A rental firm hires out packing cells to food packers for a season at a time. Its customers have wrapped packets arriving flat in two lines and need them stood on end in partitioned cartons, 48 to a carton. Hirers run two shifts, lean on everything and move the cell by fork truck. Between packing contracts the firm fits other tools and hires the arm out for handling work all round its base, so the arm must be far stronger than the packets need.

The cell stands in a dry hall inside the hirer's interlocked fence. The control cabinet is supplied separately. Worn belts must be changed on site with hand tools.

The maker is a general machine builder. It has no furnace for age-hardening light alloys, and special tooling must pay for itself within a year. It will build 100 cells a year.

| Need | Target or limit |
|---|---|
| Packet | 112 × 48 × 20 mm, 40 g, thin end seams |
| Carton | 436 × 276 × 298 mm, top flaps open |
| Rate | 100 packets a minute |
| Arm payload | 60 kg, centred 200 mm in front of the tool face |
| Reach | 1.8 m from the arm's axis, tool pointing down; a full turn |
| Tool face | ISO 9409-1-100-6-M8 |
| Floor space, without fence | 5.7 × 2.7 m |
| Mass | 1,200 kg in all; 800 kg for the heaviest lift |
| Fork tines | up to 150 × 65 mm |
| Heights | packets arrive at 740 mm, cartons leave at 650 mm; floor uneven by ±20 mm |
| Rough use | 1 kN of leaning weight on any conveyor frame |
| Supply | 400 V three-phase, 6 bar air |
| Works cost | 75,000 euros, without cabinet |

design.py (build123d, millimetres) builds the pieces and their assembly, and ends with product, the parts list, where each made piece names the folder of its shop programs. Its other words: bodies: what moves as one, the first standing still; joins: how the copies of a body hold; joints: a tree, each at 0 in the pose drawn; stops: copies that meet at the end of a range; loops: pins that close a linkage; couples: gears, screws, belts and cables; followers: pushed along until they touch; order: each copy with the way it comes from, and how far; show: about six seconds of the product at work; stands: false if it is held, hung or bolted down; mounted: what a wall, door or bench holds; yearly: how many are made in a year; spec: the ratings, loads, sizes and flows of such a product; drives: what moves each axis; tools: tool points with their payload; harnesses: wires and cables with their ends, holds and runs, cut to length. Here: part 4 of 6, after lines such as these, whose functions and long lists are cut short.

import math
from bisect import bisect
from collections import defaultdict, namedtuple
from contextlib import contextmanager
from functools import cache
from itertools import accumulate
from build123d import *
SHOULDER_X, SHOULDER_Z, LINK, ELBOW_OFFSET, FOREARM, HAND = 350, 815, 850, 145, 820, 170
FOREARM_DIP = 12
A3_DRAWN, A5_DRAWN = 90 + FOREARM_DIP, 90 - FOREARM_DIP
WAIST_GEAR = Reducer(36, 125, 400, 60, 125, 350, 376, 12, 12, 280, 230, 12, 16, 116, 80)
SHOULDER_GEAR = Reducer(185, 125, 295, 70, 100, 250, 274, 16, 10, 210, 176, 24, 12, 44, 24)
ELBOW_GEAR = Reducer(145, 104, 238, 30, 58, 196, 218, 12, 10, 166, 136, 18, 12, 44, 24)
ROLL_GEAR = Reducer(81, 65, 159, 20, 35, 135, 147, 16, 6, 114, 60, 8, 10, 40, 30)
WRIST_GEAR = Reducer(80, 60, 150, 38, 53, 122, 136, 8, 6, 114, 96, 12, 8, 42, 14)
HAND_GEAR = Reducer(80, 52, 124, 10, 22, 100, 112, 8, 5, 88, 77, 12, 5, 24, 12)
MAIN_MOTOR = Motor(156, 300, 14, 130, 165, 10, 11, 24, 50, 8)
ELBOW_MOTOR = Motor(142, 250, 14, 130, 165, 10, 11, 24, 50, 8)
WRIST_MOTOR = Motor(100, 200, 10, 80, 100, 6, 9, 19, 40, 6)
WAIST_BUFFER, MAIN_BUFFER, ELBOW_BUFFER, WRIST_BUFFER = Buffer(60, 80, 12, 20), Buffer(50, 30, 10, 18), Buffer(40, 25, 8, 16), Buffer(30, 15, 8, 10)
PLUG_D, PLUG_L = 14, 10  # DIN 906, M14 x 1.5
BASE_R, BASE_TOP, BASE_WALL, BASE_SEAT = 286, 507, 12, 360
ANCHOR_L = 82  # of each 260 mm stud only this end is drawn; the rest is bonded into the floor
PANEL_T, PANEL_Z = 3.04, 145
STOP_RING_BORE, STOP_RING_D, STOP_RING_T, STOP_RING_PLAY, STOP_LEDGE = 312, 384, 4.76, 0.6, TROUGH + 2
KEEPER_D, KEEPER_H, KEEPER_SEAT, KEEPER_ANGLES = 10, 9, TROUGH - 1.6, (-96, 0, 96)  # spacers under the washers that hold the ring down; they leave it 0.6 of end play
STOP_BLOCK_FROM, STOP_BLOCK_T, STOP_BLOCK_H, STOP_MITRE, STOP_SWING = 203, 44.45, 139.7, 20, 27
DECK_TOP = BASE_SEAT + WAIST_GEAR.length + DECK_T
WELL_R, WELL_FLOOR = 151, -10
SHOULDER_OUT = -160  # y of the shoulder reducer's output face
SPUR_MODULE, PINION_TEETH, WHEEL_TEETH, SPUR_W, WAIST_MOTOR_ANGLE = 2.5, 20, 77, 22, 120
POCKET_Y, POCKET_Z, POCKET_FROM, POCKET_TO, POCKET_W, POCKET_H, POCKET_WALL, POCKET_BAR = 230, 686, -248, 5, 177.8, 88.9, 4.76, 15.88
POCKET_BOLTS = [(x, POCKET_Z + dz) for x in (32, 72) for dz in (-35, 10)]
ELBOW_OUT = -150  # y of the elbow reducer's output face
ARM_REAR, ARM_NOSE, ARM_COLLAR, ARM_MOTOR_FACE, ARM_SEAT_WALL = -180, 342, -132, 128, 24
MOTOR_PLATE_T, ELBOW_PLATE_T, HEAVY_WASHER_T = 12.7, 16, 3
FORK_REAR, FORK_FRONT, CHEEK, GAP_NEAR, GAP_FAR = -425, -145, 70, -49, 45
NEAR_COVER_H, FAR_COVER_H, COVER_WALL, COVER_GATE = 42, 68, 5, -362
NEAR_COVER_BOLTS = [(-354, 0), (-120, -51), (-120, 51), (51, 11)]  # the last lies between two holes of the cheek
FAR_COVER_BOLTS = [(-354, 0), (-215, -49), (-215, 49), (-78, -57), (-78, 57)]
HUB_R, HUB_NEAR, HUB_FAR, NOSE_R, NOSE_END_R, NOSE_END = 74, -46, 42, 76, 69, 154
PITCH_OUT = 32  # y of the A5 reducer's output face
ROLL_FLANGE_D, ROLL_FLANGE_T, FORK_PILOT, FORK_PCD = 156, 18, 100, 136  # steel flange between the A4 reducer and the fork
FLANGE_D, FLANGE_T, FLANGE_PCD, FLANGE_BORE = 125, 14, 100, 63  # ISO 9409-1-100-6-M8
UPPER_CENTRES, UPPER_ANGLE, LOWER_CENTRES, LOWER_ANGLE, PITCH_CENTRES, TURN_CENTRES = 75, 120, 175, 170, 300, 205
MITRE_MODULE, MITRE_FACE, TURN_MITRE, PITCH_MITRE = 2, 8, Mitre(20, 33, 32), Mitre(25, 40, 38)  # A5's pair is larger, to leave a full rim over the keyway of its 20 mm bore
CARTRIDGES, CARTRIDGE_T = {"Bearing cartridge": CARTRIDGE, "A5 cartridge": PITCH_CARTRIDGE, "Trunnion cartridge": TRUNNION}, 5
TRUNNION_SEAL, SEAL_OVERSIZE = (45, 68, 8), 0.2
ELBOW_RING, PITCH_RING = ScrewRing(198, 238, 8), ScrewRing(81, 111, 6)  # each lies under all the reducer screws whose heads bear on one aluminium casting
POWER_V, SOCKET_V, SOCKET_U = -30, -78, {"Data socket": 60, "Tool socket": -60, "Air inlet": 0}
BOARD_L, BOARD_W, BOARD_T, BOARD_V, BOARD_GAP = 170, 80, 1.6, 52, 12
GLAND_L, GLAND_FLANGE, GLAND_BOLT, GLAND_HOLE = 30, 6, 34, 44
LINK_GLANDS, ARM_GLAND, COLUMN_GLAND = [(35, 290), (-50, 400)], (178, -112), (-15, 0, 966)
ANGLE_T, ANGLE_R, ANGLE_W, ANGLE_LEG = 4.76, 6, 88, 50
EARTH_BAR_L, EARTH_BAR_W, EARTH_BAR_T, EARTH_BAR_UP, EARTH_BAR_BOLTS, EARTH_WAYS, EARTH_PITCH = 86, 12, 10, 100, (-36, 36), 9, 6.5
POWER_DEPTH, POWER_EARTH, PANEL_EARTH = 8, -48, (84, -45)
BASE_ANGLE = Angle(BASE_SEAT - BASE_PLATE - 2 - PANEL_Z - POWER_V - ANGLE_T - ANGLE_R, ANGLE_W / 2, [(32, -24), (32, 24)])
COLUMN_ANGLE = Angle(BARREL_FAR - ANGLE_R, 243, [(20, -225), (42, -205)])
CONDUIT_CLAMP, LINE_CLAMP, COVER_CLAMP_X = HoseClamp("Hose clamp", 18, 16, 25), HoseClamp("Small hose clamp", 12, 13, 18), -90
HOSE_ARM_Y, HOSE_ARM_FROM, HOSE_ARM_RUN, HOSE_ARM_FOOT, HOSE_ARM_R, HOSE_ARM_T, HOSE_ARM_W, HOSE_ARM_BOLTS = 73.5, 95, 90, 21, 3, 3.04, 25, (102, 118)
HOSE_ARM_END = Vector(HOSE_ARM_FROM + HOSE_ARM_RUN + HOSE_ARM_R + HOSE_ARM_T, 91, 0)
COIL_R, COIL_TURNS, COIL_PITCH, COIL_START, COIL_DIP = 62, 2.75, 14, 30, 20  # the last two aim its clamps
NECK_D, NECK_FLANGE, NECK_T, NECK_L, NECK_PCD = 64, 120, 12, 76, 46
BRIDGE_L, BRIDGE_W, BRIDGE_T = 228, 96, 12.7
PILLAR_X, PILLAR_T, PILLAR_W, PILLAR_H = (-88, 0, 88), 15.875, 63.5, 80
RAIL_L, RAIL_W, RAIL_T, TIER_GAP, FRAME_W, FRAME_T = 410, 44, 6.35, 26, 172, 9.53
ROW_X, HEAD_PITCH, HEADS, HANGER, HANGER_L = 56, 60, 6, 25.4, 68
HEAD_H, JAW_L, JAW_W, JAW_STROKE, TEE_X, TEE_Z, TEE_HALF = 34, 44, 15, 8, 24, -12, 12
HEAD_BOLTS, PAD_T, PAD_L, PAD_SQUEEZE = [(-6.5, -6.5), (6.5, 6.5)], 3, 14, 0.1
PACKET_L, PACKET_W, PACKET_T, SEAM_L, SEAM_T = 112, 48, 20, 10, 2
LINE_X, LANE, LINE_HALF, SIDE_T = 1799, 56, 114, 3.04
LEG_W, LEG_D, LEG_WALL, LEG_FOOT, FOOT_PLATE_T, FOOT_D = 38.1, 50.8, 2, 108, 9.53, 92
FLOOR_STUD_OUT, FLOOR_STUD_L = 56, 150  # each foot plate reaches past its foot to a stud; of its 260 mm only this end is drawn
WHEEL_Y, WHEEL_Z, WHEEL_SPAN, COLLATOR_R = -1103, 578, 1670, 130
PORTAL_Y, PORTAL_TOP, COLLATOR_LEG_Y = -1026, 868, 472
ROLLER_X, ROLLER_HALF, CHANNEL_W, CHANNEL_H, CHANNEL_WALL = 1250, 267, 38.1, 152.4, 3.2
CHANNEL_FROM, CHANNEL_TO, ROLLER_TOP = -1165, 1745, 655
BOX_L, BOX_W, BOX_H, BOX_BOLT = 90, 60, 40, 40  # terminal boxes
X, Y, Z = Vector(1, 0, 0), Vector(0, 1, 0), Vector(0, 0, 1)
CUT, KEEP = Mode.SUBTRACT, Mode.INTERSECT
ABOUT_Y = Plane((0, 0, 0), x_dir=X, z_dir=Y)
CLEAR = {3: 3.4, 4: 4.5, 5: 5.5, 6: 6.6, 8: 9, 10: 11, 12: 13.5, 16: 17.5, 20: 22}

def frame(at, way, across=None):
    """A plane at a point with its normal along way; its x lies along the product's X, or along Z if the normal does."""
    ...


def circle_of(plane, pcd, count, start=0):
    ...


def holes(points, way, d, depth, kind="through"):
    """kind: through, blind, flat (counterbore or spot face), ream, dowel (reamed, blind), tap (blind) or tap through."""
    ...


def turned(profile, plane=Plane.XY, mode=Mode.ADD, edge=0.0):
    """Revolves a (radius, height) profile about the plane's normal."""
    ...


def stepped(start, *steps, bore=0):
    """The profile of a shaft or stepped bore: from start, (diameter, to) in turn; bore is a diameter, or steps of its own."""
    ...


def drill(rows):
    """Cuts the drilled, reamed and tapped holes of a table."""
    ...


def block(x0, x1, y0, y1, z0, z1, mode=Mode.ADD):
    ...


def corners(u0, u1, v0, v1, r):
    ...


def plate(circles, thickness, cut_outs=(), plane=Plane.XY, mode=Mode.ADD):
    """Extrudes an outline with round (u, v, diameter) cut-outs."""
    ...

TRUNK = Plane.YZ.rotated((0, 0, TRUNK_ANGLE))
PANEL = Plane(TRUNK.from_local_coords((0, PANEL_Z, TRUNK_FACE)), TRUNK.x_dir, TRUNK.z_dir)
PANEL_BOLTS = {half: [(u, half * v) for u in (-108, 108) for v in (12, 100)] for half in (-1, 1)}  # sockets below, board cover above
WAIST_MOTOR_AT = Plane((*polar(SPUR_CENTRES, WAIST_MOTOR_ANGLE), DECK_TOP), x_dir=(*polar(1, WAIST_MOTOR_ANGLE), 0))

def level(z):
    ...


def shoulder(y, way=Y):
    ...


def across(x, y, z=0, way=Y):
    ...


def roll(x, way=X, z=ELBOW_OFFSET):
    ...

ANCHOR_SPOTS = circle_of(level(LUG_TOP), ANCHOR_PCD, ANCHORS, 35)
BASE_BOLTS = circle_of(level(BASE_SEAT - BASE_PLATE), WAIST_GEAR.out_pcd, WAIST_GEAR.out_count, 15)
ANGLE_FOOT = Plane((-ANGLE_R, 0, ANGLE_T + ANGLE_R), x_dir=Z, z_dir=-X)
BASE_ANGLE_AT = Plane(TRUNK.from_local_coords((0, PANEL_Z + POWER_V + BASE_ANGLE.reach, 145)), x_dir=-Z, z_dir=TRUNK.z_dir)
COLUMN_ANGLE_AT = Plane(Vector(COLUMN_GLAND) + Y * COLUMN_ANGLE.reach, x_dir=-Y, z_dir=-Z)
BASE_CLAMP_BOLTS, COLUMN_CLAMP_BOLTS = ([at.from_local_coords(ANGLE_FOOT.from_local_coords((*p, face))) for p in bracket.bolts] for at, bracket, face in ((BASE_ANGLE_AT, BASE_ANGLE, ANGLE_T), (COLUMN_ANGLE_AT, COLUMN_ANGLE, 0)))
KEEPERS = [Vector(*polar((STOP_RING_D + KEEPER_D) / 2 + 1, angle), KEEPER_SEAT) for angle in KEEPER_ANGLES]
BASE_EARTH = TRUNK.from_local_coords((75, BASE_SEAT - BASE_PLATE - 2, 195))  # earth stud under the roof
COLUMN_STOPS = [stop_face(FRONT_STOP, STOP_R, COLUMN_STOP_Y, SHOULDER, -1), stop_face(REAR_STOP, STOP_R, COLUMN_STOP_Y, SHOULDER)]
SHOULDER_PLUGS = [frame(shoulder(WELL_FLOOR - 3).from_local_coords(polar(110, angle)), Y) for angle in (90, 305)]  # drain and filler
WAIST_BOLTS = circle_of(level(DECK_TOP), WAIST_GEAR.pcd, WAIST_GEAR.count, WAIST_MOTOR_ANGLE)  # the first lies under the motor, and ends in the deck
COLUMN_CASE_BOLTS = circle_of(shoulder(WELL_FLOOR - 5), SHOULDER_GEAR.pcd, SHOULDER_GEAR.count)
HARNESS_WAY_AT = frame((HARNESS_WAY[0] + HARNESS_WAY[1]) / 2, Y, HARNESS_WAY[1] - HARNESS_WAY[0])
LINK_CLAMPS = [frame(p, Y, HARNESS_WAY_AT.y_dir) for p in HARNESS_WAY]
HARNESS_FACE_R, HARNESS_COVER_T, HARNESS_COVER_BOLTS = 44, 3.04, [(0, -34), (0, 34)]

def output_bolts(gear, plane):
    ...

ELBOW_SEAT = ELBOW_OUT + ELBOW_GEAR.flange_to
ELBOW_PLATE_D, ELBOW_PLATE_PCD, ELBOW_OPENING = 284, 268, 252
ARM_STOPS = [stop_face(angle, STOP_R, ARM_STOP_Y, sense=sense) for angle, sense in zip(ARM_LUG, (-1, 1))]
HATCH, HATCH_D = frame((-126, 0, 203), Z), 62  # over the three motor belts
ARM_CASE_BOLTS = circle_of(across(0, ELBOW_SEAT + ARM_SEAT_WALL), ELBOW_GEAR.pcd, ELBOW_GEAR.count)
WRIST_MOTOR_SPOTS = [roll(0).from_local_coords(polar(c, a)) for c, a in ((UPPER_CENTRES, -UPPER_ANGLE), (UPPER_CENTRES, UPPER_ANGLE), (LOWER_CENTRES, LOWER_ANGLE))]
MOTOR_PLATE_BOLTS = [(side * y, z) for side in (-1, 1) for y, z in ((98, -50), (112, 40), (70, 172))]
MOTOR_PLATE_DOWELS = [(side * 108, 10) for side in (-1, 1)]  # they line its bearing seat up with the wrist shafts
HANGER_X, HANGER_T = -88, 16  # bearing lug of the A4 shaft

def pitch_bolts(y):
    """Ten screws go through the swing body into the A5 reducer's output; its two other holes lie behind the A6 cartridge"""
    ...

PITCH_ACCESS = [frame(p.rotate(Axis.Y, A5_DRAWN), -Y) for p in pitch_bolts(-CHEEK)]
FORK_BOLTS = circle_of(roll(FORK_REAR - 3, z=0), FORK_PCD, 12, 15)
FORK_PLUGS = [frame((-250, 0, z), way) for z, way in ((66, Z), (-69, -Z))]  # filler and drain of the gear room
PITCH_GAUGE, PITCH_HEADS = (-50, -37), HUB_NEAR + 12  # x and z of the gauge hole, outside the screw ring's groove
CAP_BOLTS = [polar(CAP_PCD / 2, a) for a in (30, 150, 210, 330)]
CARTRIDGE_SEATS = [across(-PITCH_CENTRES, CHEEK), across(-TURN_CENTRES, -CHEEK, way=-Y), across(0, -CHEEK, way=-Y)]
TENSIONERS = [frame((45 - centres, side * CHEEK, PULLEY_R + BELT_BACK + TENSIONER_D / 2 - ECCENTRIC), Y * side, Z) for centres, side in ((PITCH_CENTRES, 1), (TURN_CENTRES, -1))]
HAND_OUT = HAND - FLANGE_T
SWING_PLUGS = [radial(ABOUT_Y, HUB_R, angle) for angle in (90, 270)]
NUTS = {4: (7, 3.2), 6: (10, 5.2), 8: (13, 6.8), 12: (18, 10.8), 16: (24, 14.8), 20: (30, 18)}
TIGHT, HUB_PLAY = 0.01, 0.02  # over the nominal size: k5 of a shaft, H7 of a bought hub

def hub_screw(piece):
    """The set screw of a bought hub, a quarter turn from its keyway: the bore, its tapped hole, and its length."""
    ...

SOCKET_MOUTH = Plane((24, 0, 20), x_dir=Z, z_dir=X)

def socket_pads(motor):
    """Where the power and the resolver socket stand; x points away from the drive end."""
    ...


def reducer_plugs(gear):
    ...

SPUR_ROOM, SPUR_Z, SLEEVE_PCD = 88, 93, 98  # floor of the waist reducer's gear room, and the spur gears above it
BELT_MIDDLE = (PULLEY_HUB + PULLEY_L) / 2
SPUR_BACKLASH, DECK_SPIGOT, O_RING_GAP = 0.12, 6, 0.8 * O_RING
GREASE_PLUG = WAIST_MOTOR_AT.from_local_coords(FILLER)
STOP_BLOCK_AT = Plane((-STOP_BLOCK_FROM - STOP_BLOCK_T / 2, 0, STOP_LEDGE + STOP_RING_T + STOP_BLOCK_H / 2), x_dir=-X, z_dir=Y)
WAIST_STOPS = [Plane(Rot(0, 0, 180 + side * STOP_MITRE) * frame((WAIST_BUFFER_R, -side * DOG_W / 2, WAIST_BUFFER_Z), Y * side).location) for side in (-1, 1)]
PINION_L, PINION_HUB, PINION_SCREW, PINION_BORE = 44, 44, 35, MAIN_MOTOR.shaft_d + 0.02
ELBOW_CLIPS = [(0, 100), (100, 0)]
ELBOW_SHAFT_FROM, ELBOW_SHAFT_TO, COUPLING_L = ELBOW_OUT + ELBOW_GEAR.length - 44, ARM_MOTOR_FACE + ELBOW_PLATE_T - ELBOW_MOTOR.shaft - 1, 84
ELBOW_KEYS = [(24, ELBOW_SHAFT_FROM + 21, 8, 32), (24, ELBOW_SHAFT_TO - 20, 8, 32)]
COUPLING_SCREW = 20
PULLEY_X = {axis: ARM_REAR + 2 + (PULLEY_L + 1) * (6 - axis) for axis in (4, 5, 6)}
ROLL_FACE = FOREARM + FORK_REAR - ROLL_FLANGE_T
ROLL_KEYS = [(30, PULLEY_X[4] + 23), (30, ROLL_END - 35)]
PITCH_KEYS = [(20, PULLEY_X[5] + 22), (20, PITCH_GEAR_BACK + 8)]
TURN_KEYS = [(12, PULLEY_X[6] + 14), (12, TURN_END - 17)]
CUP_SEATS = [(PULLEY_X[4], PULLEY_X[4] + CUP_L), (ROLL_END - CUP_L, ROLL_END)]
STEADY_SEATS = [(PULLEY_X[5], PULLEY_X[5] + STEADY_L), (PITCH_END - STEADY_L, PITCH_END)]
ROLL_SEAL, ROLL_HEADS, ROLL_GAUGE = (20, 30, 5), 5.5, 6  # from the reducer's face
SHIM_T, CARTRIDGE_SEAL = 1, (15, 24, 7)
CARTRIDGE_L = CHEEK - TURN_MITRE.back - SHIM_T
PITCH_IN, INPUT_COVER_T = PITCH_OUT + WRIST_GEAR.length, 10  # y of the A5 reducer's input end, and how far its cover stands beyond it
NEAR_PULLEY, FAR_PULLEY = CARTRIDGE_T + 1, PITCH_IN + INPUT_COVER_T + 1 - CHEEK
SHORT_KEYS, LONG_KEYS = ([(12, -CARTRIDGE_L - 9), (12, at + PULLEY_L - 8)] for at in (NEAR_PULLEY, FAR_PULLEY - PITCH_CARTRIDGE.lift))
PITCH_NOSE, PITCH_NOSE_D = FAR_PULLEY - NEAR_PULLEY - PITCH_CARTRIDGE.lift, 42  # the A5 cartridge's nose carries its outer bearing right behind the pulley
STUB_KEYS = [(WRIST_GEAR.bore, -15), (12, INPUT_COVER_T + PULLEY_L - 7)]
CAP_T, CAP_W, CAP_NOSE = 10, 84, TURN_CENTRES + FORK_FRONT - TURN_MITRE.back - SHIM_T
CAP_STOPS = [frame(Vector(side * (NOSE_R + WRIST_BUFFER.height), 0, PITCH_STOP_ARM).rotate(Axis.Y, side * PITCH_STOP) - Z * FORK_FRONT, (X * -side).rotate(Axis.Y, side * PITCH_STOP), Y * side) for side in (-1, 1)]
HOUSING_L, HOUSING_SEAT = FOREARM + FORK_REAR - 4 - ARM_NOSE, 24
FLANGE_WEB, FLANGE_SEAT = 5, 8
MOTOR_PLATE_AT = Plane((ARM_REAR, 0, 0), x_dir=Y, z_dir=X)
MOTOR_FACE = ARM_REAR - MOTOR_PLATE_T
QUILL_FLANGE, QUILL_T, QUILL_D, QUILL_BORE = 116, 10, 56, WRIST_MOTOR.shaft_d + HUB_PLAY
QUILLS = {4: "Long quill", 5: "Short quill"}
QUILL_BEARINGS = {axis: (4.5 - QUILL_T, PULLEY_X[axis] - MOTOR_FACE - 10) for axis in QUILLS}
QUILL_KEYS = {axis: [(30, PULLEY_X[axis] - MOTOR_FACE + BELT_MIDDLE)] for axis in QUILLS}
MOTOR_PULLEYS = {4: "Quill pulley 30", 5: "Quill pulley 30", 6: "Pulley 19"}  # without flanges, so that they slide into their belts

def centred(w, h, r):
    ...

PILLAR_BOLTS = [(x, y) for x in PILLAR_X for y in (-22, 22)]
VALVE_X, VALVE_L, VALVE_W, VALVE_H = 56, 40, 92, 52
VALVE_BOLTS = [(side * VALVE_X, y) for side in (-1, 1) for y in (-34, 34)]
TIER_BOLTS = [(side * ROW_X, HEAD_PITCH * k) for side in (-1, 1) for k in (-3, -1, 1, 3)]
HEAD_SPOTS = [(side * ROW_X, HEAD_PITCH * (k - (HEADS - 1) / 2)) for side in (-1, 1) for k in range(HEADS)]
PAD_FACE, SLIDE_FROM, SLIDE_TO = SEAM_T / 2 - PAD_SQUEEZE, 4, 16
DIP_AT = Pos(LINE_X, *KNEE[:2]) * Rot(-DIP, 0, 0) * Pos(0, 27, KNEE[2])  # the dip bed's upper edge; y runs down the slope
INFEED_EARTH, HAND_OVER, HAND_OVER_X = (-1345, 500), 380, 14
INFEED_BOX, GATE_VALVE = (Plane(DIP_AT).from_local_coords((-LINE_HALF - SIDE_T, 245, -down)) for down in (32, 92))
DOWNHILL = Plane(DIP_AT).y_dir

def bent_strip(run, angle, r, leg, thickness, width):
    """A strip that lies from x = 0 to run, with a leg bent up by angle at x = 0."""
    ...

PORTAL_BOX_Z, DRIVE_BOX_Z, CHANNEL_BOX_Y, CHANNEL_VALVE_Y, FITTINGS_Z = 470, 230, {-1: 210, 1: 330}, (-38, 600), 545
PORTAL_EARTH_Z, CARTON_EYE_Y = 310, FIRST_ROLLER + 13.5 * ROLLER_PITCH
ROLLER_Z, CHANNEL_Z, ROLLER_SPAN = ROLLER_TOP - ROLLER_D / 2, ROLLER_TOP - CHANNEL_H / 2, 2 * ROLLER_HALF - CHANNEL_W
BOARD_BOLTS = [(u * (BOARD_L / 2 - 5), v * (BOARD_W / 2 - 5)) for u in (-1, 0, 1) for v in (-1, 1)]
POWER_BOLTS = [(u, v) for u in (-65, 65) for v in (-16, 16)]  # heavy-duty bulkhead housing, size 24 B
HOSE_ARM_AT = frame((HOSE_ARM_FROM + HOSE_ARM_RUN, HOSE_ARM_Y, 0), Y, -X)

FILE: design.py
def clip_middle(d):
    return max(5, d / 2 + 1.5)


def make_cable_clip(d):
    half = clip_middle(d)
    with BuildPart() as clip:
        plate(centred(19, 19, 2), 1.2)
        block(-5, 5, -half, half, 0, 2 * half)
        turned(stepped(-6, (d, 6)), frame((0, 0, half), X), CUT)
    return clip.part


def make_terminal_box():
    with BuildPart() as box:
        plate(centred(BOX_L, BOX_W, 4), BOX_H)
        for across in (-12, 12):  # cable glands
            turned(stepped(-BOX_L / 2 - 12, (16, BOX_L / 2 + 12)), frame((0, across, BOX_H / 2), X))
        for along in (-18, 18):  # one socket for power, one for signals
            turned(stepped(BOX_H, (23, BOX_H + 16), bore=19), frame((along, 0, 0), Z))
        plate(centred(BOX_L - 22, BOX_W - 6, 2), BOX_H - 6, plane=level(3), mode=CUT)
        drill(holes([(u, 0) for u in (-BOX_BOLT, BOX_BOLT)], Z, CLEAR[4], BOX_H))
    return box.part


def angle_strip(bracket):
    return bracket.reach + 36, 90, ANGLE_R, ANGLE_LEG, ANGLE_T, ANGLE_W


def angle_foot(bracket):
    """The foot's outline and holes in its own plane: x runs away from the bend."""
    return corners(8, ANGLE_LEG + 6, -bracket.foot, ANGLE_W / 2, 4), [(*p, CLEAR[8]) for p in bracket.bolts]


def angle_holes(bracket):
    return holes([(bracket.reach, -GLAND_BOLT), (bracket.reach, GLAND_BOLT)] + [(bracket.reach - EARTH_BAR_UP, v) for v in EARTH_BAR_BOLTS if bracket == BASE_ANGLE], Z, CLEAR[6], ANGLE_T)


def angle_bracket(bracket):
    with BuildPart() as angle:
        bent_strip(*angle_strip(bracket))
        shape, bolts = angle_foot(bracket)
        plate(shape, ANGLE_T, bolts, ANGLE_FOOT)
        drill(holes([ANGLE_FOOT.from_local_coords(p) for p in bracket.bolts], -X, CLEAR[8], ANGLE_T) + holes([(bracket.reach, 0)], Z, GLAND_HOLE, ANGLE_T) + angle_holes(bracket))
    return angle.part


def make_base_bracket():
    return angle_bracket(BASE_ANGLE)


def make_column_bracket():
    return angle_bracket(COLUMN_ANGLE)

# ---------------------------------------------------------------- how it goes together
# Every screw goes in with medium threadlocker, those of the reducers are of class 12.9, and the faces round each gear room get a liquid gasket
# The rooms of A1 to A3, the fork and the swing body are filled to four fifths with fluid gear grease NLGI 00 through their plugs

PLACES, BODIES = defaultdict(list), {}
JOINS, JOINTS, COUPLES, LOOPS, DRIVES, FOLLOWERS, STOPS = [], [], [], [], [], [], []
STEPS = [[]]


@contextmanager
def aside(name, way, travel):
    """What is fitted inside is built aside, and then put in as one."""
    STEPS.append([])
    yield
    steps = STEPS.pop()
    STEPS[-1] += [{"group": name, "steps": steps}, {"put": ["@" + name], "from": way, "travel": travel}]


def join(kind, first, *others):
    JOINS.extend([other, first, kind] for other in others)


def couple(follower, driver, between, **how):
    COUPLES.append({"follows": follower.name, "drive": driver.name, "between": between, **how})


class Body:
    """What moves as one. Places, points and ways are given in its own frame."""

    def __init__(self, name, at=Location()):
        self.name, self.at = name, at
        BODIES.setdefault(name, [])

    def point(self, p):
        return (self.at * Pos(p)).position

    def way(self, v):
        return self.point(v) - self.at.position

    def joint(self, name, plane, travel=None, at=None, kind="hinge", **more):
        JOINTS.append({"name": name, "type": kind, "on": self.name, "moves": name, "at": self.point(plane.origin), "axis": self.way(plane.z_dir), **({"range": travel} if travel else {}), **more})
        return Body(name, at or self.at)

    def copy(self, piece, place=Location()):
        PLACES[piece].append(self.at * (place.location if isinstance(place, Plane) else place))
        BODIES[self.name].append(f"{piece}-{len(PLACES[piece])}")
        return BODIES[self.name][-1]

    def put(self, names, way=Z, travel=60):
        """way: where it comes from, several moves from its place outward, or a word for what is put in place."""
        how = {"in_place": way} if isinstance(way, str) else {"path": [self.way(v) for v in way]} if isinstance(way, list) else {"from": self.way(way), "travel": travel}
        STEPS[-1].append({"put": list(names), **how})
        return list(names)

    def fit_all(self, piece, places, way=Z, travel=60):
        return self.put([self.copy(piece, p) for p in places], way, travel)

    def fit(self, piece, place=Location(), way=Z, travel=60):
        return self.fit_all(piece, [place], way, travel)[0]

    def screw(self, piece, points, way, travel=0):
        """way points out of the work, through the heads."""
        return self.fit_all(piece, [frame(p, way) for p in points], way, travel or int(piece.split("x")[-1]) + 2)

    def bearing(self, number, plane, turning, way, travel=40, seat=None, shaft=None):
        outer, inner = self.put([self.copy(f"Bearing {number} outer ring", plane), turning.copy(f"Bearing {number} inner ring", turning.at.inverse() * self.at * plane.location)], way, travel)
        for ring, mate, kind in ((outer, seat, "glue"), (inner, shaft, "press")):  # outer rings are bedded in retaining compound
            if mate:
                join(kind, mate, ring)
        return outer, inner

    def keys(self, shaft, plane, seats, way=None):
        join("press", shaft, *self.fit_all("Key 8x7x32" if len(seats[0]) > 2 else "Key 4x4x12", [plane.location * Pos(d / 2, 0, z) for d, z, *_ in seats], way or plane.x_dir, 6))

    def hub(self, piece, plane, shaft, way, travel=40, kind="press"):
        name = self.fit(piece, plane, way, travel)
        join(kind, shaft, name)
        return name

    def set_screw(self, piece, plane, *further):
        d, [hole], length = hub_screw(piece)
        self.fit(f"Set screw M{hole.d}x{length}", frame(plane.from_local_coords((0, (d + TIGHT) / 2 + length, hole.at.Z)), plane.y_dir), [plane.y_dir * hole.depth, *further])

    def wheel(self, piece, plane, way, travel=40, screw_path=()):
        """A pulley or gear slides on over its key, and its set screw holds it."""
        name = self.fit(piece, plane, way, travel)
        self.set_screw(piece, plane, *screw_path)
        return name

    def plugs(self, faces):
        for face in faces:
            self.fit("Screw plug", face.offset(-1), face.z_dir, PLUG_L + 2)

    def buffers(self, size, seats):
        return [self.fit(f"Buffer {size.d}", seat, seat.z_dir, size.stud + 2) for seat in seats]

    def nuts(self, m, points, way, *further):
        self.fit_all(f"Nut M{m}", [frame(p, way) for p in points], [way * 12, *further])

    def rivet_nuts(self, wall, m, points, way):
        join("crimp", wall, *self.fit_all(f"Rivet nut M{m}", [frame(p, way) for p in points], way, 20))

    def unit(self, kind, plane, parts, way, travel):
        """A bought unit; parts: the body that carries each of its pieces."""
        return self.put([body.copy(f"{kind} {part}", body.at.inverse() * self.at * plane.location * Rot(0, 0, sum(turn))) for part, body, *turn in parts], way, travel)


MOTORS, HOLDS, EARTH_STUDS = {}, {}, {}
EARTH_BAR_AT = Plane(BASE_ANGLE_AT.location * Pos(BASE_ANGLE.reach - EARTH_BAR_UP, 0, ANGLE_T))
LOCK_WASHER_T = 0.7


def toothed_washers(points, way):
    """They bite through the coat; returns the middles of their upper faces."""
    ground.fit_all("Earth lock washer", [frame(p, way) for p in points], way, 10)
    return [p + way * LOCK_WASHER_T for p in points]


def earth_stud(name, at, way):
    """The wire's ring lies between the toothed washer and the screw's head."""
    [seat] = toothed_washers([at], way)
    EARTH_STUDS[name] = *ground.screw("Earth screw M6x16", [seat + way], way), seat, way


def gland(name, body, piece, plane, on_bracket=False):
    HOLDS[name] = {"by": body.fit(piece, plane, plane.z_dir, 10), "at": body.point(plane.offset(GLAND_L / 2).origin), "along": body.way(plane.z_dir)}
    body.screw("Screw M6x18" if on_bracket else "Screw M6x16", circle_of(plane.offset(GLAND_FLANGE), 2 * GLAND_BOLT, 2), plane.z_dir)
    if on_bracket:
        body.nuts(6, circle_of(plane.offset(-ANGLE_T), 2 * GLAND_BOLT, 2), -plane.z_dir)


def hose_clamp(name, body, plane, size=CONDUIT_CLAMP, screw="Screw M6x35"):
    HOLDS[name] = {"by": body.fit(size.piece, plane, plane.z_dir, 10), "at": body.point(plane.from_local_coords((size.off, 0, size.height / 2))), "along": body.way(plane.y_dir)}
    body.screw(screw, [plane.offset(size.height).origin], plane.z_dir)


def servo(axis, body, kind, motor, plane, rotor, turn, swivel, travel=60, clock=0):
    """turn: the side on which its sockets stand; swivel: where their mouths point; clock: where its key does."""
    names = body.unit(kind, plane, [("case", body, turn), ("rotor", rotor, clock), ("brake", body, turn), ("resolver", body, turn)], plane.z_dir, travel)
    pads = [plane.location * Rot(0, 0, turn) * pad.location * Rot(0, 0, swivel) for pad in socket_pads(motor)]
    MOTORS[axis] = names, [(body.copy(f"{kind} socket", pad), Plane(body.at * pad * SOCKET_MOUTH.location)) for pad in pads]
    STEPS[-1][-1]["put"] += [socket for socket, _ in MOTORS[axis][1]]


def drive(axis, rated, peak, speed, **more):
    DRIVES.append({"joint": axis, "by": MOTORS[axis][0][:2], "rated": rated, "peak": peak, "speed": speed, "brake": True, **more})


def cartridge(body, turning, seat, piece, shaft_piece, keys, gear_piece="Mitre gear 12", clock=0, nose=0):
    """A cross shaft with its mitre gear, in two bearings."""
    size, out = CARTRIDGES[piece], seat.z_dir
    face = seat.offset(size.lift)
    plane = Plane(face.location * Rot(0, 0, clock))
    with aside(f"{turning.name} cartridge", body.way(out), 160):
        sleeve = body.fit(piece, face)
        body.hub("Cartridge seal", face.offset(10 - CARTRIDGE_L), sleeve, -out)
        with aside(f"{turning.name} with gear", body.way(-out), 120):
            shaft = turning.fit(shaft_piece, plane)
            body.bearing(6001, face.offset(-CARTRIDGE_L), turning, -out, seat=sleeve, shaft=shaft)
            turning.fit("Gear shim", plane.offset(-CARTRIDGE_L - SHIM_T), -out)
            turning.keys(shaft, plane, keys[:1])
            gear = turning.wheel(gear_piece, plane.offset(-CHEEK - size.lift), -out)
        body.bearing(6001, face.offset(CARTRIDGE_T + nose - 8), turning, out, 70, seat=sleeve, shaft=shaft)
        turning.keys(shaft, plane, keys[1:])
    body.screw("Screw M4x20" if size.lift else "Screw M4x12", circle_of(face.offset(CARTRIDGE_T), size.pcd, 3, 30), out)
    return sleeve, gear


LINK_AT = Pos(SHOULDER_X, 0, SHOULDER_Z)
ARM_AT = LINK_AT * Pos(0, 0, LINK) * Rot(0, FOREARM_DIP, 0)
WRIST_AT = ARM_AT * Pos(FOREARM, 0, ELBOW_OFFSET)

# The ranges are the bare arm's; in the cell the controller also keeps it off the conveyors and the floor
ground = Body("ground")
column = ground.joint("A1", Plane.XY, [-185, 185])
link = column.joint("A2", shoulder(SHOULDER_OUT), [-135 + 90, 35 + 90], LINK_AT)
arm = link.joint("A3", across(0, ELBOW_OUT, LINK), [-120 - A3_DRAWN, 158 - A3_DRAWN], ARM_AT)
fork = arm.joint("A4", roll(ROLL_FACE), [-350, 350], WRIST_AT)
swing = fork.joint("A5", across(0, 0), [-119 - A5_DRAWN, 119 - A5_DRAWN], WRIST_AT * Rot(0, A5_DRAWN, 0))
hand = swing.joint("A6", roll(HAND_OUT, z=0), [-350, 350])


def fit_waist():
    """The reducer's carrier stands still on the base; its case turns with the column, and the cables pass through its middle."""
    wheel_body, rotor = column.joint("A1 wheel", level(BASE_SEAT + SPUR_Z)), column.joint("A1 rotor", WAIST_MOTOR_AT)
    trailing = ground.joint("A1 stop", level(STOP_LEDGE + STOP_RING_T / 2), [-STOP_SWING, STOP_SWING])
    with aside("waist", Z, 100):
        base = ground.fit("Base frame")
        ground.hub("Cable tube", level(BASE_SEAT), base, Z, 160)
        ground.fit("O-ring", level(BASE_SEAT - O_RING_GAP / 2), Z, 170)
        with aside("trailing stop", Z, 180):
            stop = trailing.fit("Stop block", STOP_BLOCK_AT)
            join("weld", stop, trailing.fit("Stop ring", level(STOP_LEDGE), -Z))
            buffers = trailing.buffers(WAIST_BUFFER, WAIST_STOPS)
        ground.fit_all("Keeper spacer", [Pos(p) for p in KEEPERS], Z, 160)
        ground.fit_all("Large washer", [Pos(p + Z * KEEPER_H) for p in KEEPERS], Z, 160)
        ground.screw("Screw M6x20", [p + Z * (KEEPER_H + 1.6) for p in KEEPERS], Z)
        with aside("column", Z, 220):
            column.fit("Column")
            with aside("waist gearing", -Z, 60):
                _, output, sleeve = ground.unit("Waist reducer", level(BASE_SEAT), [("case", column), ("output", ground), ("input", wheel_body)], Z, 60)
                column.plugs([Plane(Pos(0, 0, BASE_SEAT) * face.location) for face in reducer_plugs(WAIST_GEAR)])
                wheel = wheel_body.fit("Waist wheel", level(BASE_SEAT + SPUR_Z))
                wheel_body.screw("Screw M6x30", circle_of(level(BASE_SEAT + SPUR_Z + SPUR_W), SLEEVE_PCD, 6), Z)
                deck = column.fit("Waist deck", level(DECK_TOP))
                column.hub("Shaft seal", level(DECK_TOP - 10), deck, Z)
                column.fit("Bonded seal", Pos(GREASE_PLUG))
                column.screw("Screw M16x25", [GREASE_PLUG + Z * 1.5], Z)
            for piece, spots in (("Screw M12x80", WAIST_BOLTS[:1]), ("Screw M12x110", WAIST_BOLTS[1:])):
                column.screw(piece, [(p.X, p.Y, BASE_SEAT + WAIST_GEAR.flange_from) for p in spots], -Z)
        ground.screw("Screw M16x55", BASE_BOLTS, -Z)
        with aside("base bracket", -Z, 340):
            ground.fit("Base bracket", BASE_ANGLE_AT)
            gland("base", ground, "Harness clamp 30", frame(BASE_ANGLE_AT.from_local_coords((BASE_ANGLE.reach, 0)), -TRUNK.z_dir, TRUNK.x_dir), on_bracket=True)
            ground.fit("Earth bar", EARTH_BAR_AT, TRUNK.z_dir)
            ground.screw("Screw M6x22", [EARTH_BAR_AT.from_local_coords((0, v, EARTH_BAR_T)) for v in EARTH_BAR_BOLTS], TRUNK.z_dir)
            ground.nuts(6, toothed_washers([EARTH_BAR_AT.from_local_coords((0, v, -ANGLE_T)) for v in EARTH_BAR_BOLTS], -TRUNK.z_dir), -TRUNK.z_dir)
        ground.screw("Screw M8x16", [p - Z * ANGLE_T for p in BASE_CLAMP_BOLTS], -Z)
        earth_stud("base", BASE_EARTH, -Z)
    clock = (180 + WHEEL_TEETH * WAIST_MOTOR_ANGLE) % 360 / PINION_TEETH
    with aside("waist motor", Z, 480):
        servo("A1", column, "Main motor", MAIN_MOTOR, WAIST_MOTOR_AT, rotor, 0, 55, clock=clock)
        seat = Plane(WAIST_MOTOR_AT.offset(BASE_SEAT + SPUR_Z - 1 - DECK_TOP).location * Rot(0, 0, clock))
        pinion = rotor.fit("Waist pinion", seat, -Z, 40)
        rotor.screw("Set screw M6x8", [seat.from_local_coords((0, MAIN_MOTOR.shaft_d / 2 + 8, PINION_SCREW))], seat.y_dir)
    column.screw("Screw M10x35", circle_of(WAIST_MOTOR_AT.offset(MAIN_MOTOR.flange), MAIN_MOTOR.pcd, 4, 45), Z)
    couple(wheel_body, column, [sleeve, output], ratio=WAIST_GEAR.ratio, unit=True)
    couple(rotor, wheel_body, [pinion, wheel], ratio=-WHEEL_TEETH / PINION_TEETH)
    drive("A1", 3000, 7800, 128)
    FOLLOWERS.append({"joint": trailing.name, "between": [stop, "Column-1"], "pushed": True})
    STOPS.extend({"joint": trailing.name, "at": at, "between": [buffer, base]} for at, buffer in zip((-STOP_SWING, STOP_SWING), buffers))
    for side in (-1, 1):
        with aside("near fork pocket" if side < 0 else "far fork pocket", Y * side, 60):
            bar = column.fit("Pocket bar", Plane.XZ.offset(-side * (POCKET_Y + POCKET_BAR / 2) - POCKET_BAR / 2).location * Pos(0, POCKET_Z))
            join("weld", bar, column.fit("Fork pocket", frame((POCKET_FROM, side * (POCKET_Y + POCKET_BAR + POCKET_W / 2), POCKET_Z), X), Y * side))
        column.screw("Screw M12x30", [(x, side * (POCKET_Y + POCKET_BAR), z) for x, z in POCKET_BOLTS], Y * side)
    column.buffers(MAIN_BUFFER, COLUMN_STOPS)
    column.fit("Column bracket", COLUMN_ANGLE_AT, Y)
    column.screw("Screw M8x16", [p + Y * ANGLE_T for p in COLUMN_CLAMP_BOLTS], Y)
    gland("column", column, "Harness clamp 33", frame(COLUMN_GLAND, Z), on_bracket=True)


def fit_shoulder_and_elbow():
    rotor = column.joint("A2 rotor", shoulder(WELL_FLOOR))
    shaft_body = arm.joint("A3 rotor", across(0, ARM_MOTOR_FACE))
    with aside("link arm", -Y, 120):
        link.fit("Link arm")
        with aside("A2 reducer", Y, 60):
            _, output, sleeve = link.unit("Shoulder reducer", across(0, SHOULDER_OUT), [("case", column), ("output", link), ("input", rotor)], Y, 60)
            link.hub("Centre cap", across(0, SHOULDER_OUT, way=-Y), output, -Y)  # it keeps the grease out of the link arm
        link.screw("Screw M12x140", output_bolts(SHOULDER_GEAR, across(0, SHOULDER_OUT + SHOULDER_GEAR.length - 13)), Y)
        _, elbow_output, elbow_sleeve = arm.unit("Elbow reducer", across(0, ELBOW_OUT), [("case", arm), ("output", link, -FOREARM_DIP), ("input", shaft_body)], Y, 60)
        link.screw("Screw M12x120", output_bolts(ELBOW_GEAR, across(0, ELBOW_OUT + ELBOW_GEAR.length - 13, LINK)), Y)
    column.screw("Screw M10x65", COLUMN_CASE_BOLTS, Y)
    column.plugs(SHOULDER_PLUGS)
    servo("A2", column, "Main motor", MAIN_MOTOR, shoulder(WELL_FLOOR), rotor, 270, 90, 200)
    column.screw("Screw M10x30", circle_of(shoulder(WELL_FLOOR + MAIN_MOTOR.flange), MAIN_MOTOR.pcd, 4, 45), Y)
    couple(rotor, link, [sleeve, output], ratio=SHOULDER_GEAR.ratio, unit=True)
    drive("A2", 3700, 9300, 102)

    arm.fit("Forearm housing", way=Y, travel=150)
    arm.fit("Elbow screw ring", across(0, ELBOW_SEAT + ARM_SEAT_WALL), Y, 250)
    arm.screw("Screw M10x50", [p + Y * ELBOW_RING.thickness for p in ARM_CASE_BOLTS], Y, 250)
    arm.buffers(ELBOW_BUFFER, ARM_STOPS)
    arm.plugs([Plane(across(0, ELBOW_OUT).location * face.location) for face in reducer_plugs(ELBOW_GEAR)])
    with aside("elbow shaft", Y, 260):
        shaft = shaft_body.fit("Elbow shaft", ABOUT_Y)
        shaft_body.keys(shaft, ABOUT_Y, ELBOW_KEYS)
        seat = across(0, ELBOW_SHAFT_TO - 41)
        shaft_body.fit("Elbow coupling", seat, Y, 60)
        shaft_body.screw("Set screw M6x8", [seat.from_local_coords((0, ELBOW_MOTOR.shaft_d / 2 + 8 - TIGHT, COUPLING_SCREW))], seat.y_dir)
    join("glue", elbow_sleeve, shaft)
    face = across(0, ARM_MOTOR_FACE + ELBOW_PLATE_T)
    arm.fit("Elbow motor plate", across(0, ARM_MOTOR_FACE), Y)
    arm.screw("Screw M8x30", circle_of(face, ELBOW_PLATE_PCD, 6), Y)
    servo("A3", arm, "Elbow motor", ELBOW_MOTOR, face, shaft_body, 90, -140)
    arm.screw("Screw M10x30", circle_of(face.offset(ELBOW_MOTOR.flange), ELBOW_MOTOR.pcd, 4, 45), Y)
    for name, spot, turn in zip(("under elbow", "elbow"), ELBOW_CLIPS, (90, 25)):
        hose_clamp(name, arm, Plane(face.location * Pos(spot) * Rot(0, 0, turn)))
    couple(shaft_body, arm, [elbow_sleeve, elbow_output], ratio=-ELBOW_GEAR.ratio, unit=True)
    drive("A3", 1600, 4000, 128)


def fit_quill(axis, rotor, seat):
    rear, front = (seat.offset(z) for z in QUILL_BEARINGS[axis])
    with aside(f"A{axis} quill", arm.way(X), 60):
        housing = arm.fit(QUILLS[axis], seat)
        _, inner = arm.bearing(6906, rear, rotor, -X, seat=housing)
        shaft = rotor.hub(f"{QUILLS[axis]} shaft", seat, inner, X, 100)
        arm.bearing(6906, front, rotor, X, 50, seat=housing, shaft=shaft)
        rotor.keys(shaft, seat, QUILL_KEYS[axis])

def fit_wrist():
    """Three shafts in line, reducers last: A4 in the forearm's nose, A5 in the far cheek, A6 in the swing body."""
    line, fork_line = roll(0), roll(0, z=0)
    a4_shaft = arm.joint("A4 shaft", line)
    a5_shaft, a6_shaft = (fork.joint(name, fork_line.offset(FORK_REAR), at=ARM_AT) for name in ("A5 shaft", "A6 shaft"))
    a5_cross, a5_input = fork.joint("A5 cross shaft", CARTRIDGE_SEATS[0]), fork.joint("A5 input", across(0, CHEEK))
    a6_cross = fork.joint("A6 cross shaft", CARTRIDGE_SEATS[1])
    a6_axle, a6_input = swing.joint("A6 axle", CARTRIDGE_SEATS[2], at=WRIST_AT), swing.joint("A6 input", fork_line.offset(CHEEK))

    _, hanger = arm.bearing(6906, roll(HANGER_X + 1), a4_shaft, -X, 120, seat="Forearm housing-1")
    outer_tube = a4_shaft.hub("A4 shaft", line, hanger, X, 480)
    a4_shaft.keys(outer_tube, line, ROLL_KEYS[1:])
    a4_shaft.hub("Needle bearing", roll(CUP_SEATS[1][0]), outer_tube, X)
    _, output, sleeve = arm.unit("Roll reducer", roll(ROLL_FACE, -X), [("case", arm), ("output", fork), ("input", a4_shaft)], X, 80)
    couple(a4_shaft, fork, [sleeve, output], ratio=-ROLL_GEAR.ratio, unit=True)
    arm.fit("Wrist housing", roll(ARM_NOSE), X, 70)
    arm.screw("Screw M6x40", circle_of(roll(ARM_NOSE + HOUSING_SEAT), ROLL_GEAR.pcd, ROLL_GEAR.count), X)
    with aside("fork", arm.way(X), 40):
        fork.fit("Wrist fork")
        with aside("roll flange", arm.way(-X), 20):
            face = fork_line.offset(FORK_REAR - ROLL_FLANGE_T)
            flange = fork.fit("Roll flange", face)
            fork.hub("Fork seal", face, flange, -X)
            _, nose = fork.bearing(6004, fork_line.offset(FORK_REAR - 12), a5_shaft, X, seat=flange)
        fork.screw("Screw M8x25", circle_of(face.offset(ROLL_HEADS), FORK_PCD, len(FORK_BOLTS), 15), -X)
        fork.plugs(FORK_PLUGS)
    fork.screw("Screw M10x35", output_bolts(ROLL_GEAR, fork_line.offset(FORK_REAR)), X)
    with aside("A5 tube", arm.way(-X), 720):
        middle_tube = a5_shaft.hub("A5 shaft", line, nose, X)
        for (x, _), way in zip(STEADY_SEATS, (-X, X)):  # they keep the slender A6 shaft from whirling, and the grease out of the tube
            a5_shaft.hub("Steady bearing", roll(x), middle_tube, way)
    a4_shaft.hub("Needle bearing", roll(CUP_SEATS[0][0]), outer_tube, -X, 90)
    a5_shaft.fit("Gear spacer", roll(FOREARM + FORK_REAR), X, 520)
    a5_shaft.keys(middle_tube, line, PITCH_KEYS[1:], [Z * 4, X * 450])
    a5_gear = a5_shaft.wheel("Mitre gear 20", roll(FOREARM - PITCH_CENTRES, -X), X, 440, [Y * 8, X * 18, Y * 70])
    driven = {}
    for axis, turning, shaft, keys in ((4, a4_shaft, outer_tube, ROLL_KEYS), (5, a5_shaft, middle_tube, PITCH_KEYS)):
        turning.keys(shaft, line, keys[:1], [Z * 4, X * -110])
        driven[axis] = turning.wheel(f"Pulley {keys[0][0]}", roll(PULLEY_X[axis]), -X, 110)
    with aside("A6 shaft with pulley", arm.way(-X), 880):  # its rear bearing is pressed on at the bench, with the shaft on the anvil
        inner_bar = a6_shaft.fit("A6 shaft", line)
        a6_shaft.keys(inner_bar, line, TURN_KEYS[:1])
        driven[6] = a6_shaft.wheel("Pulley 12", roll(PULLEY_X[6]), -X, 50)
        arm.bearing(6001, roll(ARM_REAR - 8), a6_shaft, -X, shaft=inner_bar)
    a6_shaft.keys(inner_bar, line, TURN_KEYS[1:], [Z * 4, X * 300])
    a6_gear = a6_shaft.wheel("Mitre gear 12", roll(FOREARM - TURN_CENTRES), X, 300)
    a6_shaft.fit("Gear shim", roll(FOREARM - TURN_CENTRES + TURN_MITRE.back), X, 300)
    with aside("bearing cap", arm.way(X), 280):
        cap = fork.fit("Bearing cap", fork_line.offset(FORK_FRONT))
        fork.buffers(WRIST_BUFFER, [Plane(fork_line.offset(FORK_FRONT).location * seat.location) for seat in CAP_STOPS])
        fork.bearing(6001, fork_line.offset(FORK_FRONT - CAP_NOSE), a6_shaft, -X, seat=cap, shaft=inner_bar)
    fork.screw("Screw M5x18", [fork_line.offset(FORK_FRONT + CAP_T).from_local_coords(p) for p in CAP_BOLTS], X)

    _, gear = cartridge(fork, a5_cross, CARTRIDGE_SEATS[0], "A5 cartridge", "A5 cross shaft", LONG_KEYS, "A5 mitre gear 12", nose=PITCH_NOSE)
    couple(a5_shaft, a5_cross, [a5_gear, gear], ratio=1)
    _, gear = cartridge(fork, a6_cross, CARTRIDGE_SEATS[1], "Bearing cartridge", "Short cross shaft", SHORT_KEYS)
    couple(a6_shaft, a6_cross, [a6_gear, gear], ratio=-1)
    clock = -A5_DRAWN
    with aside("swing body", swing.way(X), 200):
        body = swing.fit("Swing body")
        swing.plugs(SWING_PLUGS)
        swing.fit("Wrist screw ring", across(0, PITCH_HEADS), -Y, 20)  # grease holds it in its groove until the screws go in
        _, trunnion = swing.bearing(6909, across(0, HUB_NEAR + TRUNNION_SEAL[2]), fork, -Y, seat=body)
        swing.hub("Trunnion seal", across(0, HUB_NEAR), body, -Y)
        _, hand_gear = cartridge(swing, a6_input, fork_line.offset(CHEEK), "Bearing cartridge", "Long cross shaft", LONG_KEYS, clock=clock)
        _, output, sleeve = swing.unit("Hand reducer", roll(HAND_OUT, -X, 0), [("case", swing), ("output", hand), ("input", a6_input, -clock)], X, 70)
        swing.screw("Screw M5x22", circle_of(fork_line.offset(HAND_OUT - HAND_GEAR.flange_from), HAND_GEAR.pcd, HAND_GEAR.count), X)
        hand.fit("Tool flange", fork_line.offset(HAND_OUT), X)
        hand.screw("Screw M5x16", circle_of(fork_line.offset(HAND_OUT + FLANGE_SEAT), HAND_GEAR.out_pcd, HAND_GEAR.out_count, 15), X)
    couple(a6_input, hand, [sleeve, output], ratio=-HAND_GEAR.ratio, unit=True)
    pivot, gear = cartridge(fork, a6_axle, CARTRIDGE_SEATS[2], "Trunnion cartridge", "Short cross shaft", SHORT_KEYS)
    join("press", pivot, trunnion)
    couple(a6_axle, a6_input, [gear, hand_gear], ratio=-1)
    end_face = across(0, PITCH_IN)
    with aside("A5 reducer", Y, 70):
        _, output, sleeve = fork.unit("Wrist reducer", across(0, PITCH_OUT), [("case", fork), ("output", swing, A5_DRAWN), ("input", a5_input)], Y, 70)
        with aside("A5 stub", Y, 70):
            stub = a5_input.fit("A5 stub shaft", end_face)
            a5_input.keys(stub, end_face, STUB_KEYS[:1])
        join("glue", sleeve, stub)
        swing.bearing(6001, across(0, PITCH_OUT + 1), a5_input, -Y, shaft=stub)  # it floats in the output's bore
        fork.bearing(6001, end_face.offset(INPUT_COVER_T - 8), a5_input, Y, 50, seat=fork.fit("Input cover", end_face, Y), shaft=stub)
        a5_input.keys(stub, end_face, STUB_KEYS[1:])
    fork.screw("Screw M6x45", circle_of(end_face.offset(INPUT_COVER_T), WRIST_GEAR.pcd, WRIST_GEAR.count), Y)
    swing.screw("Screw M8x80", pitch_bolts(PITCH_HEADS), -Y, 120)
    join("press", "Wrist fork-1", *fork.fit_all("Access cap", PITCH_ACCESS, -Y, 10))
    couple(a5_input, swing, [sleeve, output], ratio=-WRIST_GEAR.ratio, unit=True)

    for side, height, centres, pair, cover, bolts in ((1, FAR_PULLEY, PITCH_CENTRES, (a5_cross, a5_input), "Far", FAR_COVER_BOLTS), (-1, NEAR_PULLEY, TURN_CENTRES, (a6_cross, a6_axle), "Near", NEAR_COVER_BOLTS)):
        out = Y * side
        pulleys = [turning.wheel("Pulley 12", across(x, side * (CHEEK + height), way=out), out) for turning, x in zip(pair, (-centres, 0))]
        belt = fork.fit(f"{cover} cheek belt", across(-centres, side * (CHEEK + height + BELT_MIDDLE), way=out), "wound")
        couple(*pair, pulleys, belt=belt)
        foot, lift = TENSIONERS[side < 0], height - NEAR_PULLEY
        if lift:
            fork.fit("Roller spacer", foot, out)
        fork.fit("Tension roller", foot.offset(lift), out)
        fork.screw("Screw M5x60" if lift else "Screw M5x35", [foot.offset(lift + 25).origin], out)
        fork.fit(f"{cover} cheek cover", across(0, side * CHEEK, way=out), out, 70)
        fork.screw("Screw M5x35", [(x, side * (CHEEK + 25), z) for x, z in bolts], out)
    seat = frame((COVER_CLAMP_X, CHEEK + FAR_COVER_H, 0), Y, Z)
    fork.hub("Long rivet nut M6", frame(seat.origin, Y), "Far cheek cover-1", Y, 20, kind="crimp")
    hose_clamp("fork", fork, seat, screw="Screw M6x40")
    with aside("hose arm", Y, 30):
        swing.fit("Hose arm", HOSE_ARM_AT)
        hose_clamp("swing", swing, frame(HOSE_ARM_END, X, Z.rotate(Axis.X, -COIL_START)), LINE_CLAMP, "Screw M6x30")
        swing.nuts(6, [HOSE_ARM_END - X * HOSE_ARM_T], -X)
    swing.screw("Screw M5x10", [(x, HOSE_ARM_Y + HOSE_ARM_T, 0) for x in HOSE_ARM_BOLTS], Y)

    rear = {4: (a4_shaft, (90, -125)), 5: (a5_shaft, (0, -90)), 6: (a6_shaft, (180, 90))}
    belts = {}
    for axis, spot in zip(rear, WRIST_MOTOR_SPOTS):  # the belts are hung in, and later changed, through the open rear
        belts[axis] = arm.fit("Lower motor belt" if axis == 6 else "Upper motor belt", frame(roll(PULLEY_X[axis] + BELT_MIDDLE).origin, X, spot - line.origin), "wound")
    join("press", "Forearm housing-1", *arm.fit_all("Dowel 6x20", [frame((ARM_REAR - 10, y, z), X) for y, z in MOTOR_PLATE_DOWELS], -X, 20))
    arm.fit("Wrist motor plate", MOTOR_PLATE_AT, -X, 40)
    arm.screw("Screw M6x22", [(MOTOR_FACE, y, z) for y, z in MOTOR_PLATE_BOLTS], -X)
    for (axis, (turning, turn)), spot in zip(rear.items(), WRIST_MOTOR_SPOTS):
        seat = frame(spot + X * MOTOR_FACE, X)
        face = frame(seat.origin - X * QUILL_T * (axis in QUILLS), -X)
        rotor = arm.joint(f"A{axis} rotor", seat)
        with aside(f"A{axis} motor", arm.way(-X), 120):
            servo(f"A{axis}", arm, "Wrist motor", WRIST_MOTOR, face, rotor, *turn, clock=180 * (axis in QUILLS))
            if axis in QUILLS:
                fit_quill(axis, rotor, seat)
            pulley = rotor.wheel(MOTOR_PULLEYS[axis], frame(spot + X * PULLEY_X[axis], X), X)
        bolts = circle_of(face.offset(WRIST_MOTOR.flange), WRIST_MOTOR.pcd, 4, 45)
        for p in bolts:  # in from the side, along the flutes
            arm.fit("Heavy washer", frame(p, -X), [X * -60, (p - face.offset(WRIST_MOTOR.flange).origin) * 0.6])
        arm.screw("Screw M6x35" if axis in QUILLS else "Screw M6x25", [p - X * HEAVY_WASHER_T for p in bolts], -X)
        couple(rotor, turning, [pulley, driven[axis]], belt=belts[axis])
    arm.hub("Hatch cap", HATCH, "Forearm housing-1", Z)
    gland("forearm", arm, "Harness clamp 27", frame((MOTOR_FACE, *ARM_GLAND), -X, Y))
    # A4 also turns the A5 and A6 motors, and A5 the A6 motor, which the controller makes up for; the couples follow one axis each
    drive("A4", 260, 675, 260)
    drive("A5", 250, 675, 245, **{"with": "A4"})
    drive("A6", 150, 395, 322, **{"with": "A5"})


BOARD_AT = frame(PANEL.from_local_coords((0, BOARD_V, -BOARD_GAP)), -PANEL.z_dir, -PANEL.x_dir)


def fit_panel():
    out = PANEL.z_dir

    def on_panel(u, v, height=PANEL_T):
        return frame(PANEL.from_local_coords((u, v, height)), out, PANEL.x_dir)
    with aside("panel", out, 80):
        ground.fit("Connector panel", PANEL)
        ground.fit("Power socket", on_panel(0, POWER_V), out)
        ground.screw("Screw M4x12", [on_panel(u, v + POWER_V, PANEL_T + 4).origin for u, v in POWER_BOLTS], out)
        ground.nuts(4, [on_panel(u, v + POWER_V, 0).origin for u, v in POWER_BOLTS], -out)
        terminal = on_panel(POWER_EARTH, POWER_V, PANEL_T - POWER_DEPTH).origin
        EARTH_STUDS["socket"] = *ground.screw("Earth screw M4x8", [terminal - out], -out), terminal, -out
        earth_stud("panel", on_panel(*PANEL_EARTH, 0).origin, -out)
        ground.nuts(6, toothed_washers([on_panel(*PANEL_EARTH).origin], out), out)
        for piece, u in SOCKET_U.items():
            ground.fit(piece, on_panel(u, SOCKET_V), out)
        ground.fit_all("Lock nut", [on_panel(u, SOCKET_V, -4) for u in SOCKET_U.values()], -out)
    ground.screw("Screw M6x12", [on_panel(*p).origin for p in PANEL_BOLTS[-1]], out)
    with aside("board cover", out, 80):
        ground.fit("Board cover", PANEL)
        ground.fit_all("Board spacer", [on_panel(u, v + BOARD_V, -BOARD_GAP) for u, v in BOARD_BOLTS], -out)
        ground.screw("Screw M3x8", [on_panel(u, v + BOARD_V).origin for u, v in BOARD_BOLTS], out)
        ground.fit("Resolver board", BOARD_AT, -out)
        ground.screw("Screw M3x6", [BOARD_AT.from_local_coords((*p, BOARD_T)) for p in BOARD_BOLTS], -out)
    ground.screw("Screw M6x12", toothed_washers([on_panel(*p).origin for p in PANEL_BOLTS[1]], out), out)


def close_link():
    """The split clamps and the cover go on when the harness lies in the slot."""
    for name, seat in zip(("link in", "link out"), LINK_CLAMPS):
        gland(name, link, "Harness clamp 27", seat)
        HOLDS[name]["after"] = HOLDS[name]["by"]
    link.fit("Harness cover", HARNESS_WAY_AT, Y, 40)
    link.screw("Screw M6x16", [HARNESS_WAY_AT.from_local_coords((*p, HARNESS_COVER_T)) for p in HARNESS_COVER_BOLTS], Y)


def fit_anchors():
    anchors = ground.fit_all("Anchor stud", [Pos(p.X, p.Y, ANCHOR_L) for p in ANCHOR_SPOTS], Z, 190)
    for p in ANCHOR_SPOTS:
        for piece, height in (("Washer M20", 0), ("Nut M20", 3)):
            ground.fit(piece, Pos(p + Z * height), [Z * 50, p * 3])
    return anchors


tool = Body("A6", Pos(hand.point((HAND, 0, 0))))
BRIDGE_Z = -NECK_L - BRIDGE_T
RAIL_Z = BRIDGE_Z - PILLAR_H - RAIL_T
FRAME_Z = RAIL_Z - TIER_GAP - FRAME_T
HEAD_Z = FRAME_Z - HANGER_L


def fit_gripper():
    join("press", "Tool flange-1", tool.fit("Dowel 8x20", Pos(FLANGE_PCD / 2, 0, -10), -Z, 20))  # m6 in H7, both drawn at the nominal size
    tool.fit("Gripper neck", way=-Z, travel=20)
    tool.screw("Screw M8x25", circle_of(level(-NECK_T), FLANGE_PCD, 6, 30), -Z)
    with aside("bridge", -Z, 20):
        tool.fit("Gripper bridge", level(BRIDGE_Z))
        tool.fit_all("Valve block", [Pos(x, 0, BRIDGE_Z) for x in (-VALVE_X, VALVE_X)], -Z)
        tool.screw("Button screw M5x20", [(*p, -NECK_L) for p in VALVE_BOLTS], Z)  # round heads, for the coil to glide over
        hose_clamp("gripper", tool, frame((0, BRIDGE_W / 2, BRIDGE_Z + BRIDGE_T / 2), Y, Z.rotate(Axis.Y, COIL_DIP)), LINE_CLAMP, "Screw M6x25")
    tool.screw("Screw M8x25", circle_of(level(BRIDGE_Z), NECK_PCD, 4, 45), -Z)
    with aside("rails", -Z, 20):
        tool.fit("Gripper rails", level(RAIL_Z))
        tool.fit_all("Gripper pillar", [Pos(x, 0, RAIL_Z + RAIL_T) for x in PILLAR_X])
        tool.screw("Button screw M6x16", [(*p, RAIL_Z) for p in PILLAR_BOLTS], -Z)
        tool.fit_all("Tier spacer", [Pos(*p, RAIL_Z - TIER_GAP) for p in TIER_BOLTS], -Z)
        tool.screw("Button screw M6x16", [(*p, RAIL_Z + RAIL_T) for p in TIER_BOLTS], Z)
    tool.screw("Button screw M6x25", [(*p, -NECK_L) for p in PILLAR_BOLTS if p[0]], Z)
    with aside("heads", -Z, 20):
        tool.fit("Gripper frame", level(FRAME_Z))
        for k, (x, y) in enumerate(HEAD_SPOTS, 1):
            tool.fit("Head hanger", Pos(x, y, HEAD_Z), -Z)
            jaw, mate = (tool.joint(f"{name} {k}", frame((x, y + side * 10, HEAD_Z - HEAD_H + 4), Y * side), [-PAD_FACE, JAW_STROKE], kind="slide") for name, side in (("jaw", 1), ("counter jaw", -1)))
            parts = [("body", tool), ("jaw", jaw), ("jaw", mate, 180), ("pad", jaw), ("pad", mate, 180), ("elbow" if k % HEADS == 1 else "tee", tool)]
            body, first, second, *_ = tool.unit("Air gripper", frame((x, y, HEAD_Z), Z), parts, -Z, 15)
            tool.screw("Screw M6x90", [(x + dx, y + dy, FRAME_Z + FRAME_T) for dx, dy in HEAD_BOLTS], Z)
            couple(mate, jaw, [second, first], ratio=1, unit=True)
            DRIVES.append({"joint": jaw.name, "by": [body, first], "rated": 30, "peak": 40, "speed": 100})
    tool.screw("Screw M6x20", [(*p, FRAME_Z) for p in TIER_BOLTS], -Z)
    tool.fit_all("Packet", [Pos(*p, HEAD_Z - HEAD_H - JAW_L + SEAM_L - 1 - PACKET_L / 2) for p in HEAD_SPOTS], -Z, 15)


def sideways(x, y, z, side=1):
    """A plane across the conveyors, facing to the right or left, with its x along the flow."""
    return frame((x, y, z), X * side, Y)


def lengthways(x, y, z):
    return frame((x, y, z), Y)


def welded(piece, place, to, way=Z, travel=30):
    name = ground.fit(piece, place, way, travel)
    join("weld", name, *to)
    return name


def leg(piece, x, y, to=(), way=-Z, foot="Foot plate", turn=0):
    tube = welded(piece, Pos(x, y, LEG_FOOT) * Rot(0, 0, turn), to, way)
    welded(foot, Pos(x, y, LEG_FOOT - FOOT_PLATE_T), [tube], -Z)
    return tube


FOOT_SPOTS = []


def feet(spots):
    FOOT_SPOTS.extend(spots)
    ground.fit_all("Nut M16", [Pos(x, y, LEG_FOOT - FOOT_PLATE_T - NUTS[16][1]) for x, y in spots], -Z)
    for x, y in spots:
        ground.unit("Levelling foot", frame((x, y, 0), Z), [("base", ground), ("stem", ground)], -Z, 70)


def fit_floor_studs():
    """They keep the narrow conveyors from tipping when people lean on them."""
    spots = [Vector(x, y + FLOOR_STUD_OUT, 0) for x, y in FOOT_SPOTS]
    studs = ground.fit_all("Floor stud", [Pos(p + Z * FLOOR_STUD_L) for p in spots], Z, 160)
    for piece, height in (("Washer M12", 0), ("Nut M12", 2.5)):
        ground.fit_all(piece, [Pos(p + Z * (LEG_FOOT + height)) for p in spots], Z, 60)
    return studs


def roller(kind, name, plane, way, screw, half):
    turning = ground.joint(name, plane)
    axle, shell = ground.unit(kind, plane, [("axle", ground), ("shell", turning)], way, 150)
    for side in (-1, 1):
        ground.screw(screw, [plane.origin + X * side * half], X * side)
    return turning, axle, shell


CLIPS = {}
TERMINAL_BOXES = [
    frame((LINE_X - LINE_HALF - SIDE_T - LEG_W, PORTAL_Y, PORTAL_BOX_Z), -X),
    frame((LINE_X - LINE_HALF, COLLATOR_LEG_Y, DRIVE_BOX_Z), -X),
    *(sideways(ROLLER_X + side * ROLLER_SPAN / 2, y, FITTINGS_Z, -side) for side, y in CHANNEL_BOX_Y.items()),
    frame(INFEED_BOX, -X, DOWNHILL),
]
EARTH_POINTS = [Vector(LINE_X - LINE_HALF - SIDE_T - LEG_W, PORTAL_Y, PORTAL_EARTH_Z), Vector(LINE_X - LINE_HALF - SIDE_T, *INFEED_EARTH)]
CARTON_EYE = Vector(ROLLER_X - ROLLER_HALF, CARTON_EYE_Y, ROLLER_TOP)
VALVE_SEATS = {name: frame((ROLLER_X + ROLLER_SPAN / 2, y, FITTINGS_Z), X) for name, y in zip(("flap", "stop"), CHANNEL_VALVE_Y)} | {"gate": frame(GATE_VALVE, X, Plane(DIP_AT).z_dir)}
TRAINS = [("loaded train", WHEEL_Y + WHEEL_SPAN, -1), ("filling train", WHEEL_Y, 1)]  # the shaft that drives each, and its belts' side of the lanes
BOXES, VALVES, EYES, STOPPERS, GEARMOTORS = {}, {}, {}, {}, {}


def clip(name, on, at, way, along, d=7):
    CLIPS[name] = {"by": ground.fit(f"Cable clip {d}", frame(at, way, along), way, 15), "at": Vector(at) + way * clip_middle(d), "along": along}
    join("glue", on, CLIPS[name]["by"])


def earth_screw(name, wall, at):
    ground.rivet_nuts(wall, 6, [at], -X)
    earth_stud(name, at, -X)


def terminal_box(wall, k):
    plane = TERMINAL_BOXES[k - 1]
    ground.rivet_nuts(wall, 4, circle_of(plane, 2 * BOX_BOLT, 2), plane.z_dir)
    BOXES[k] = ground.fit("Terminal box", plane, plane.z_dir)
    ground.screw("Screw M4x50", circle_of(plane.offset(BOX_H), 2 * BOX_BOLT, 2), plane.z_dir)
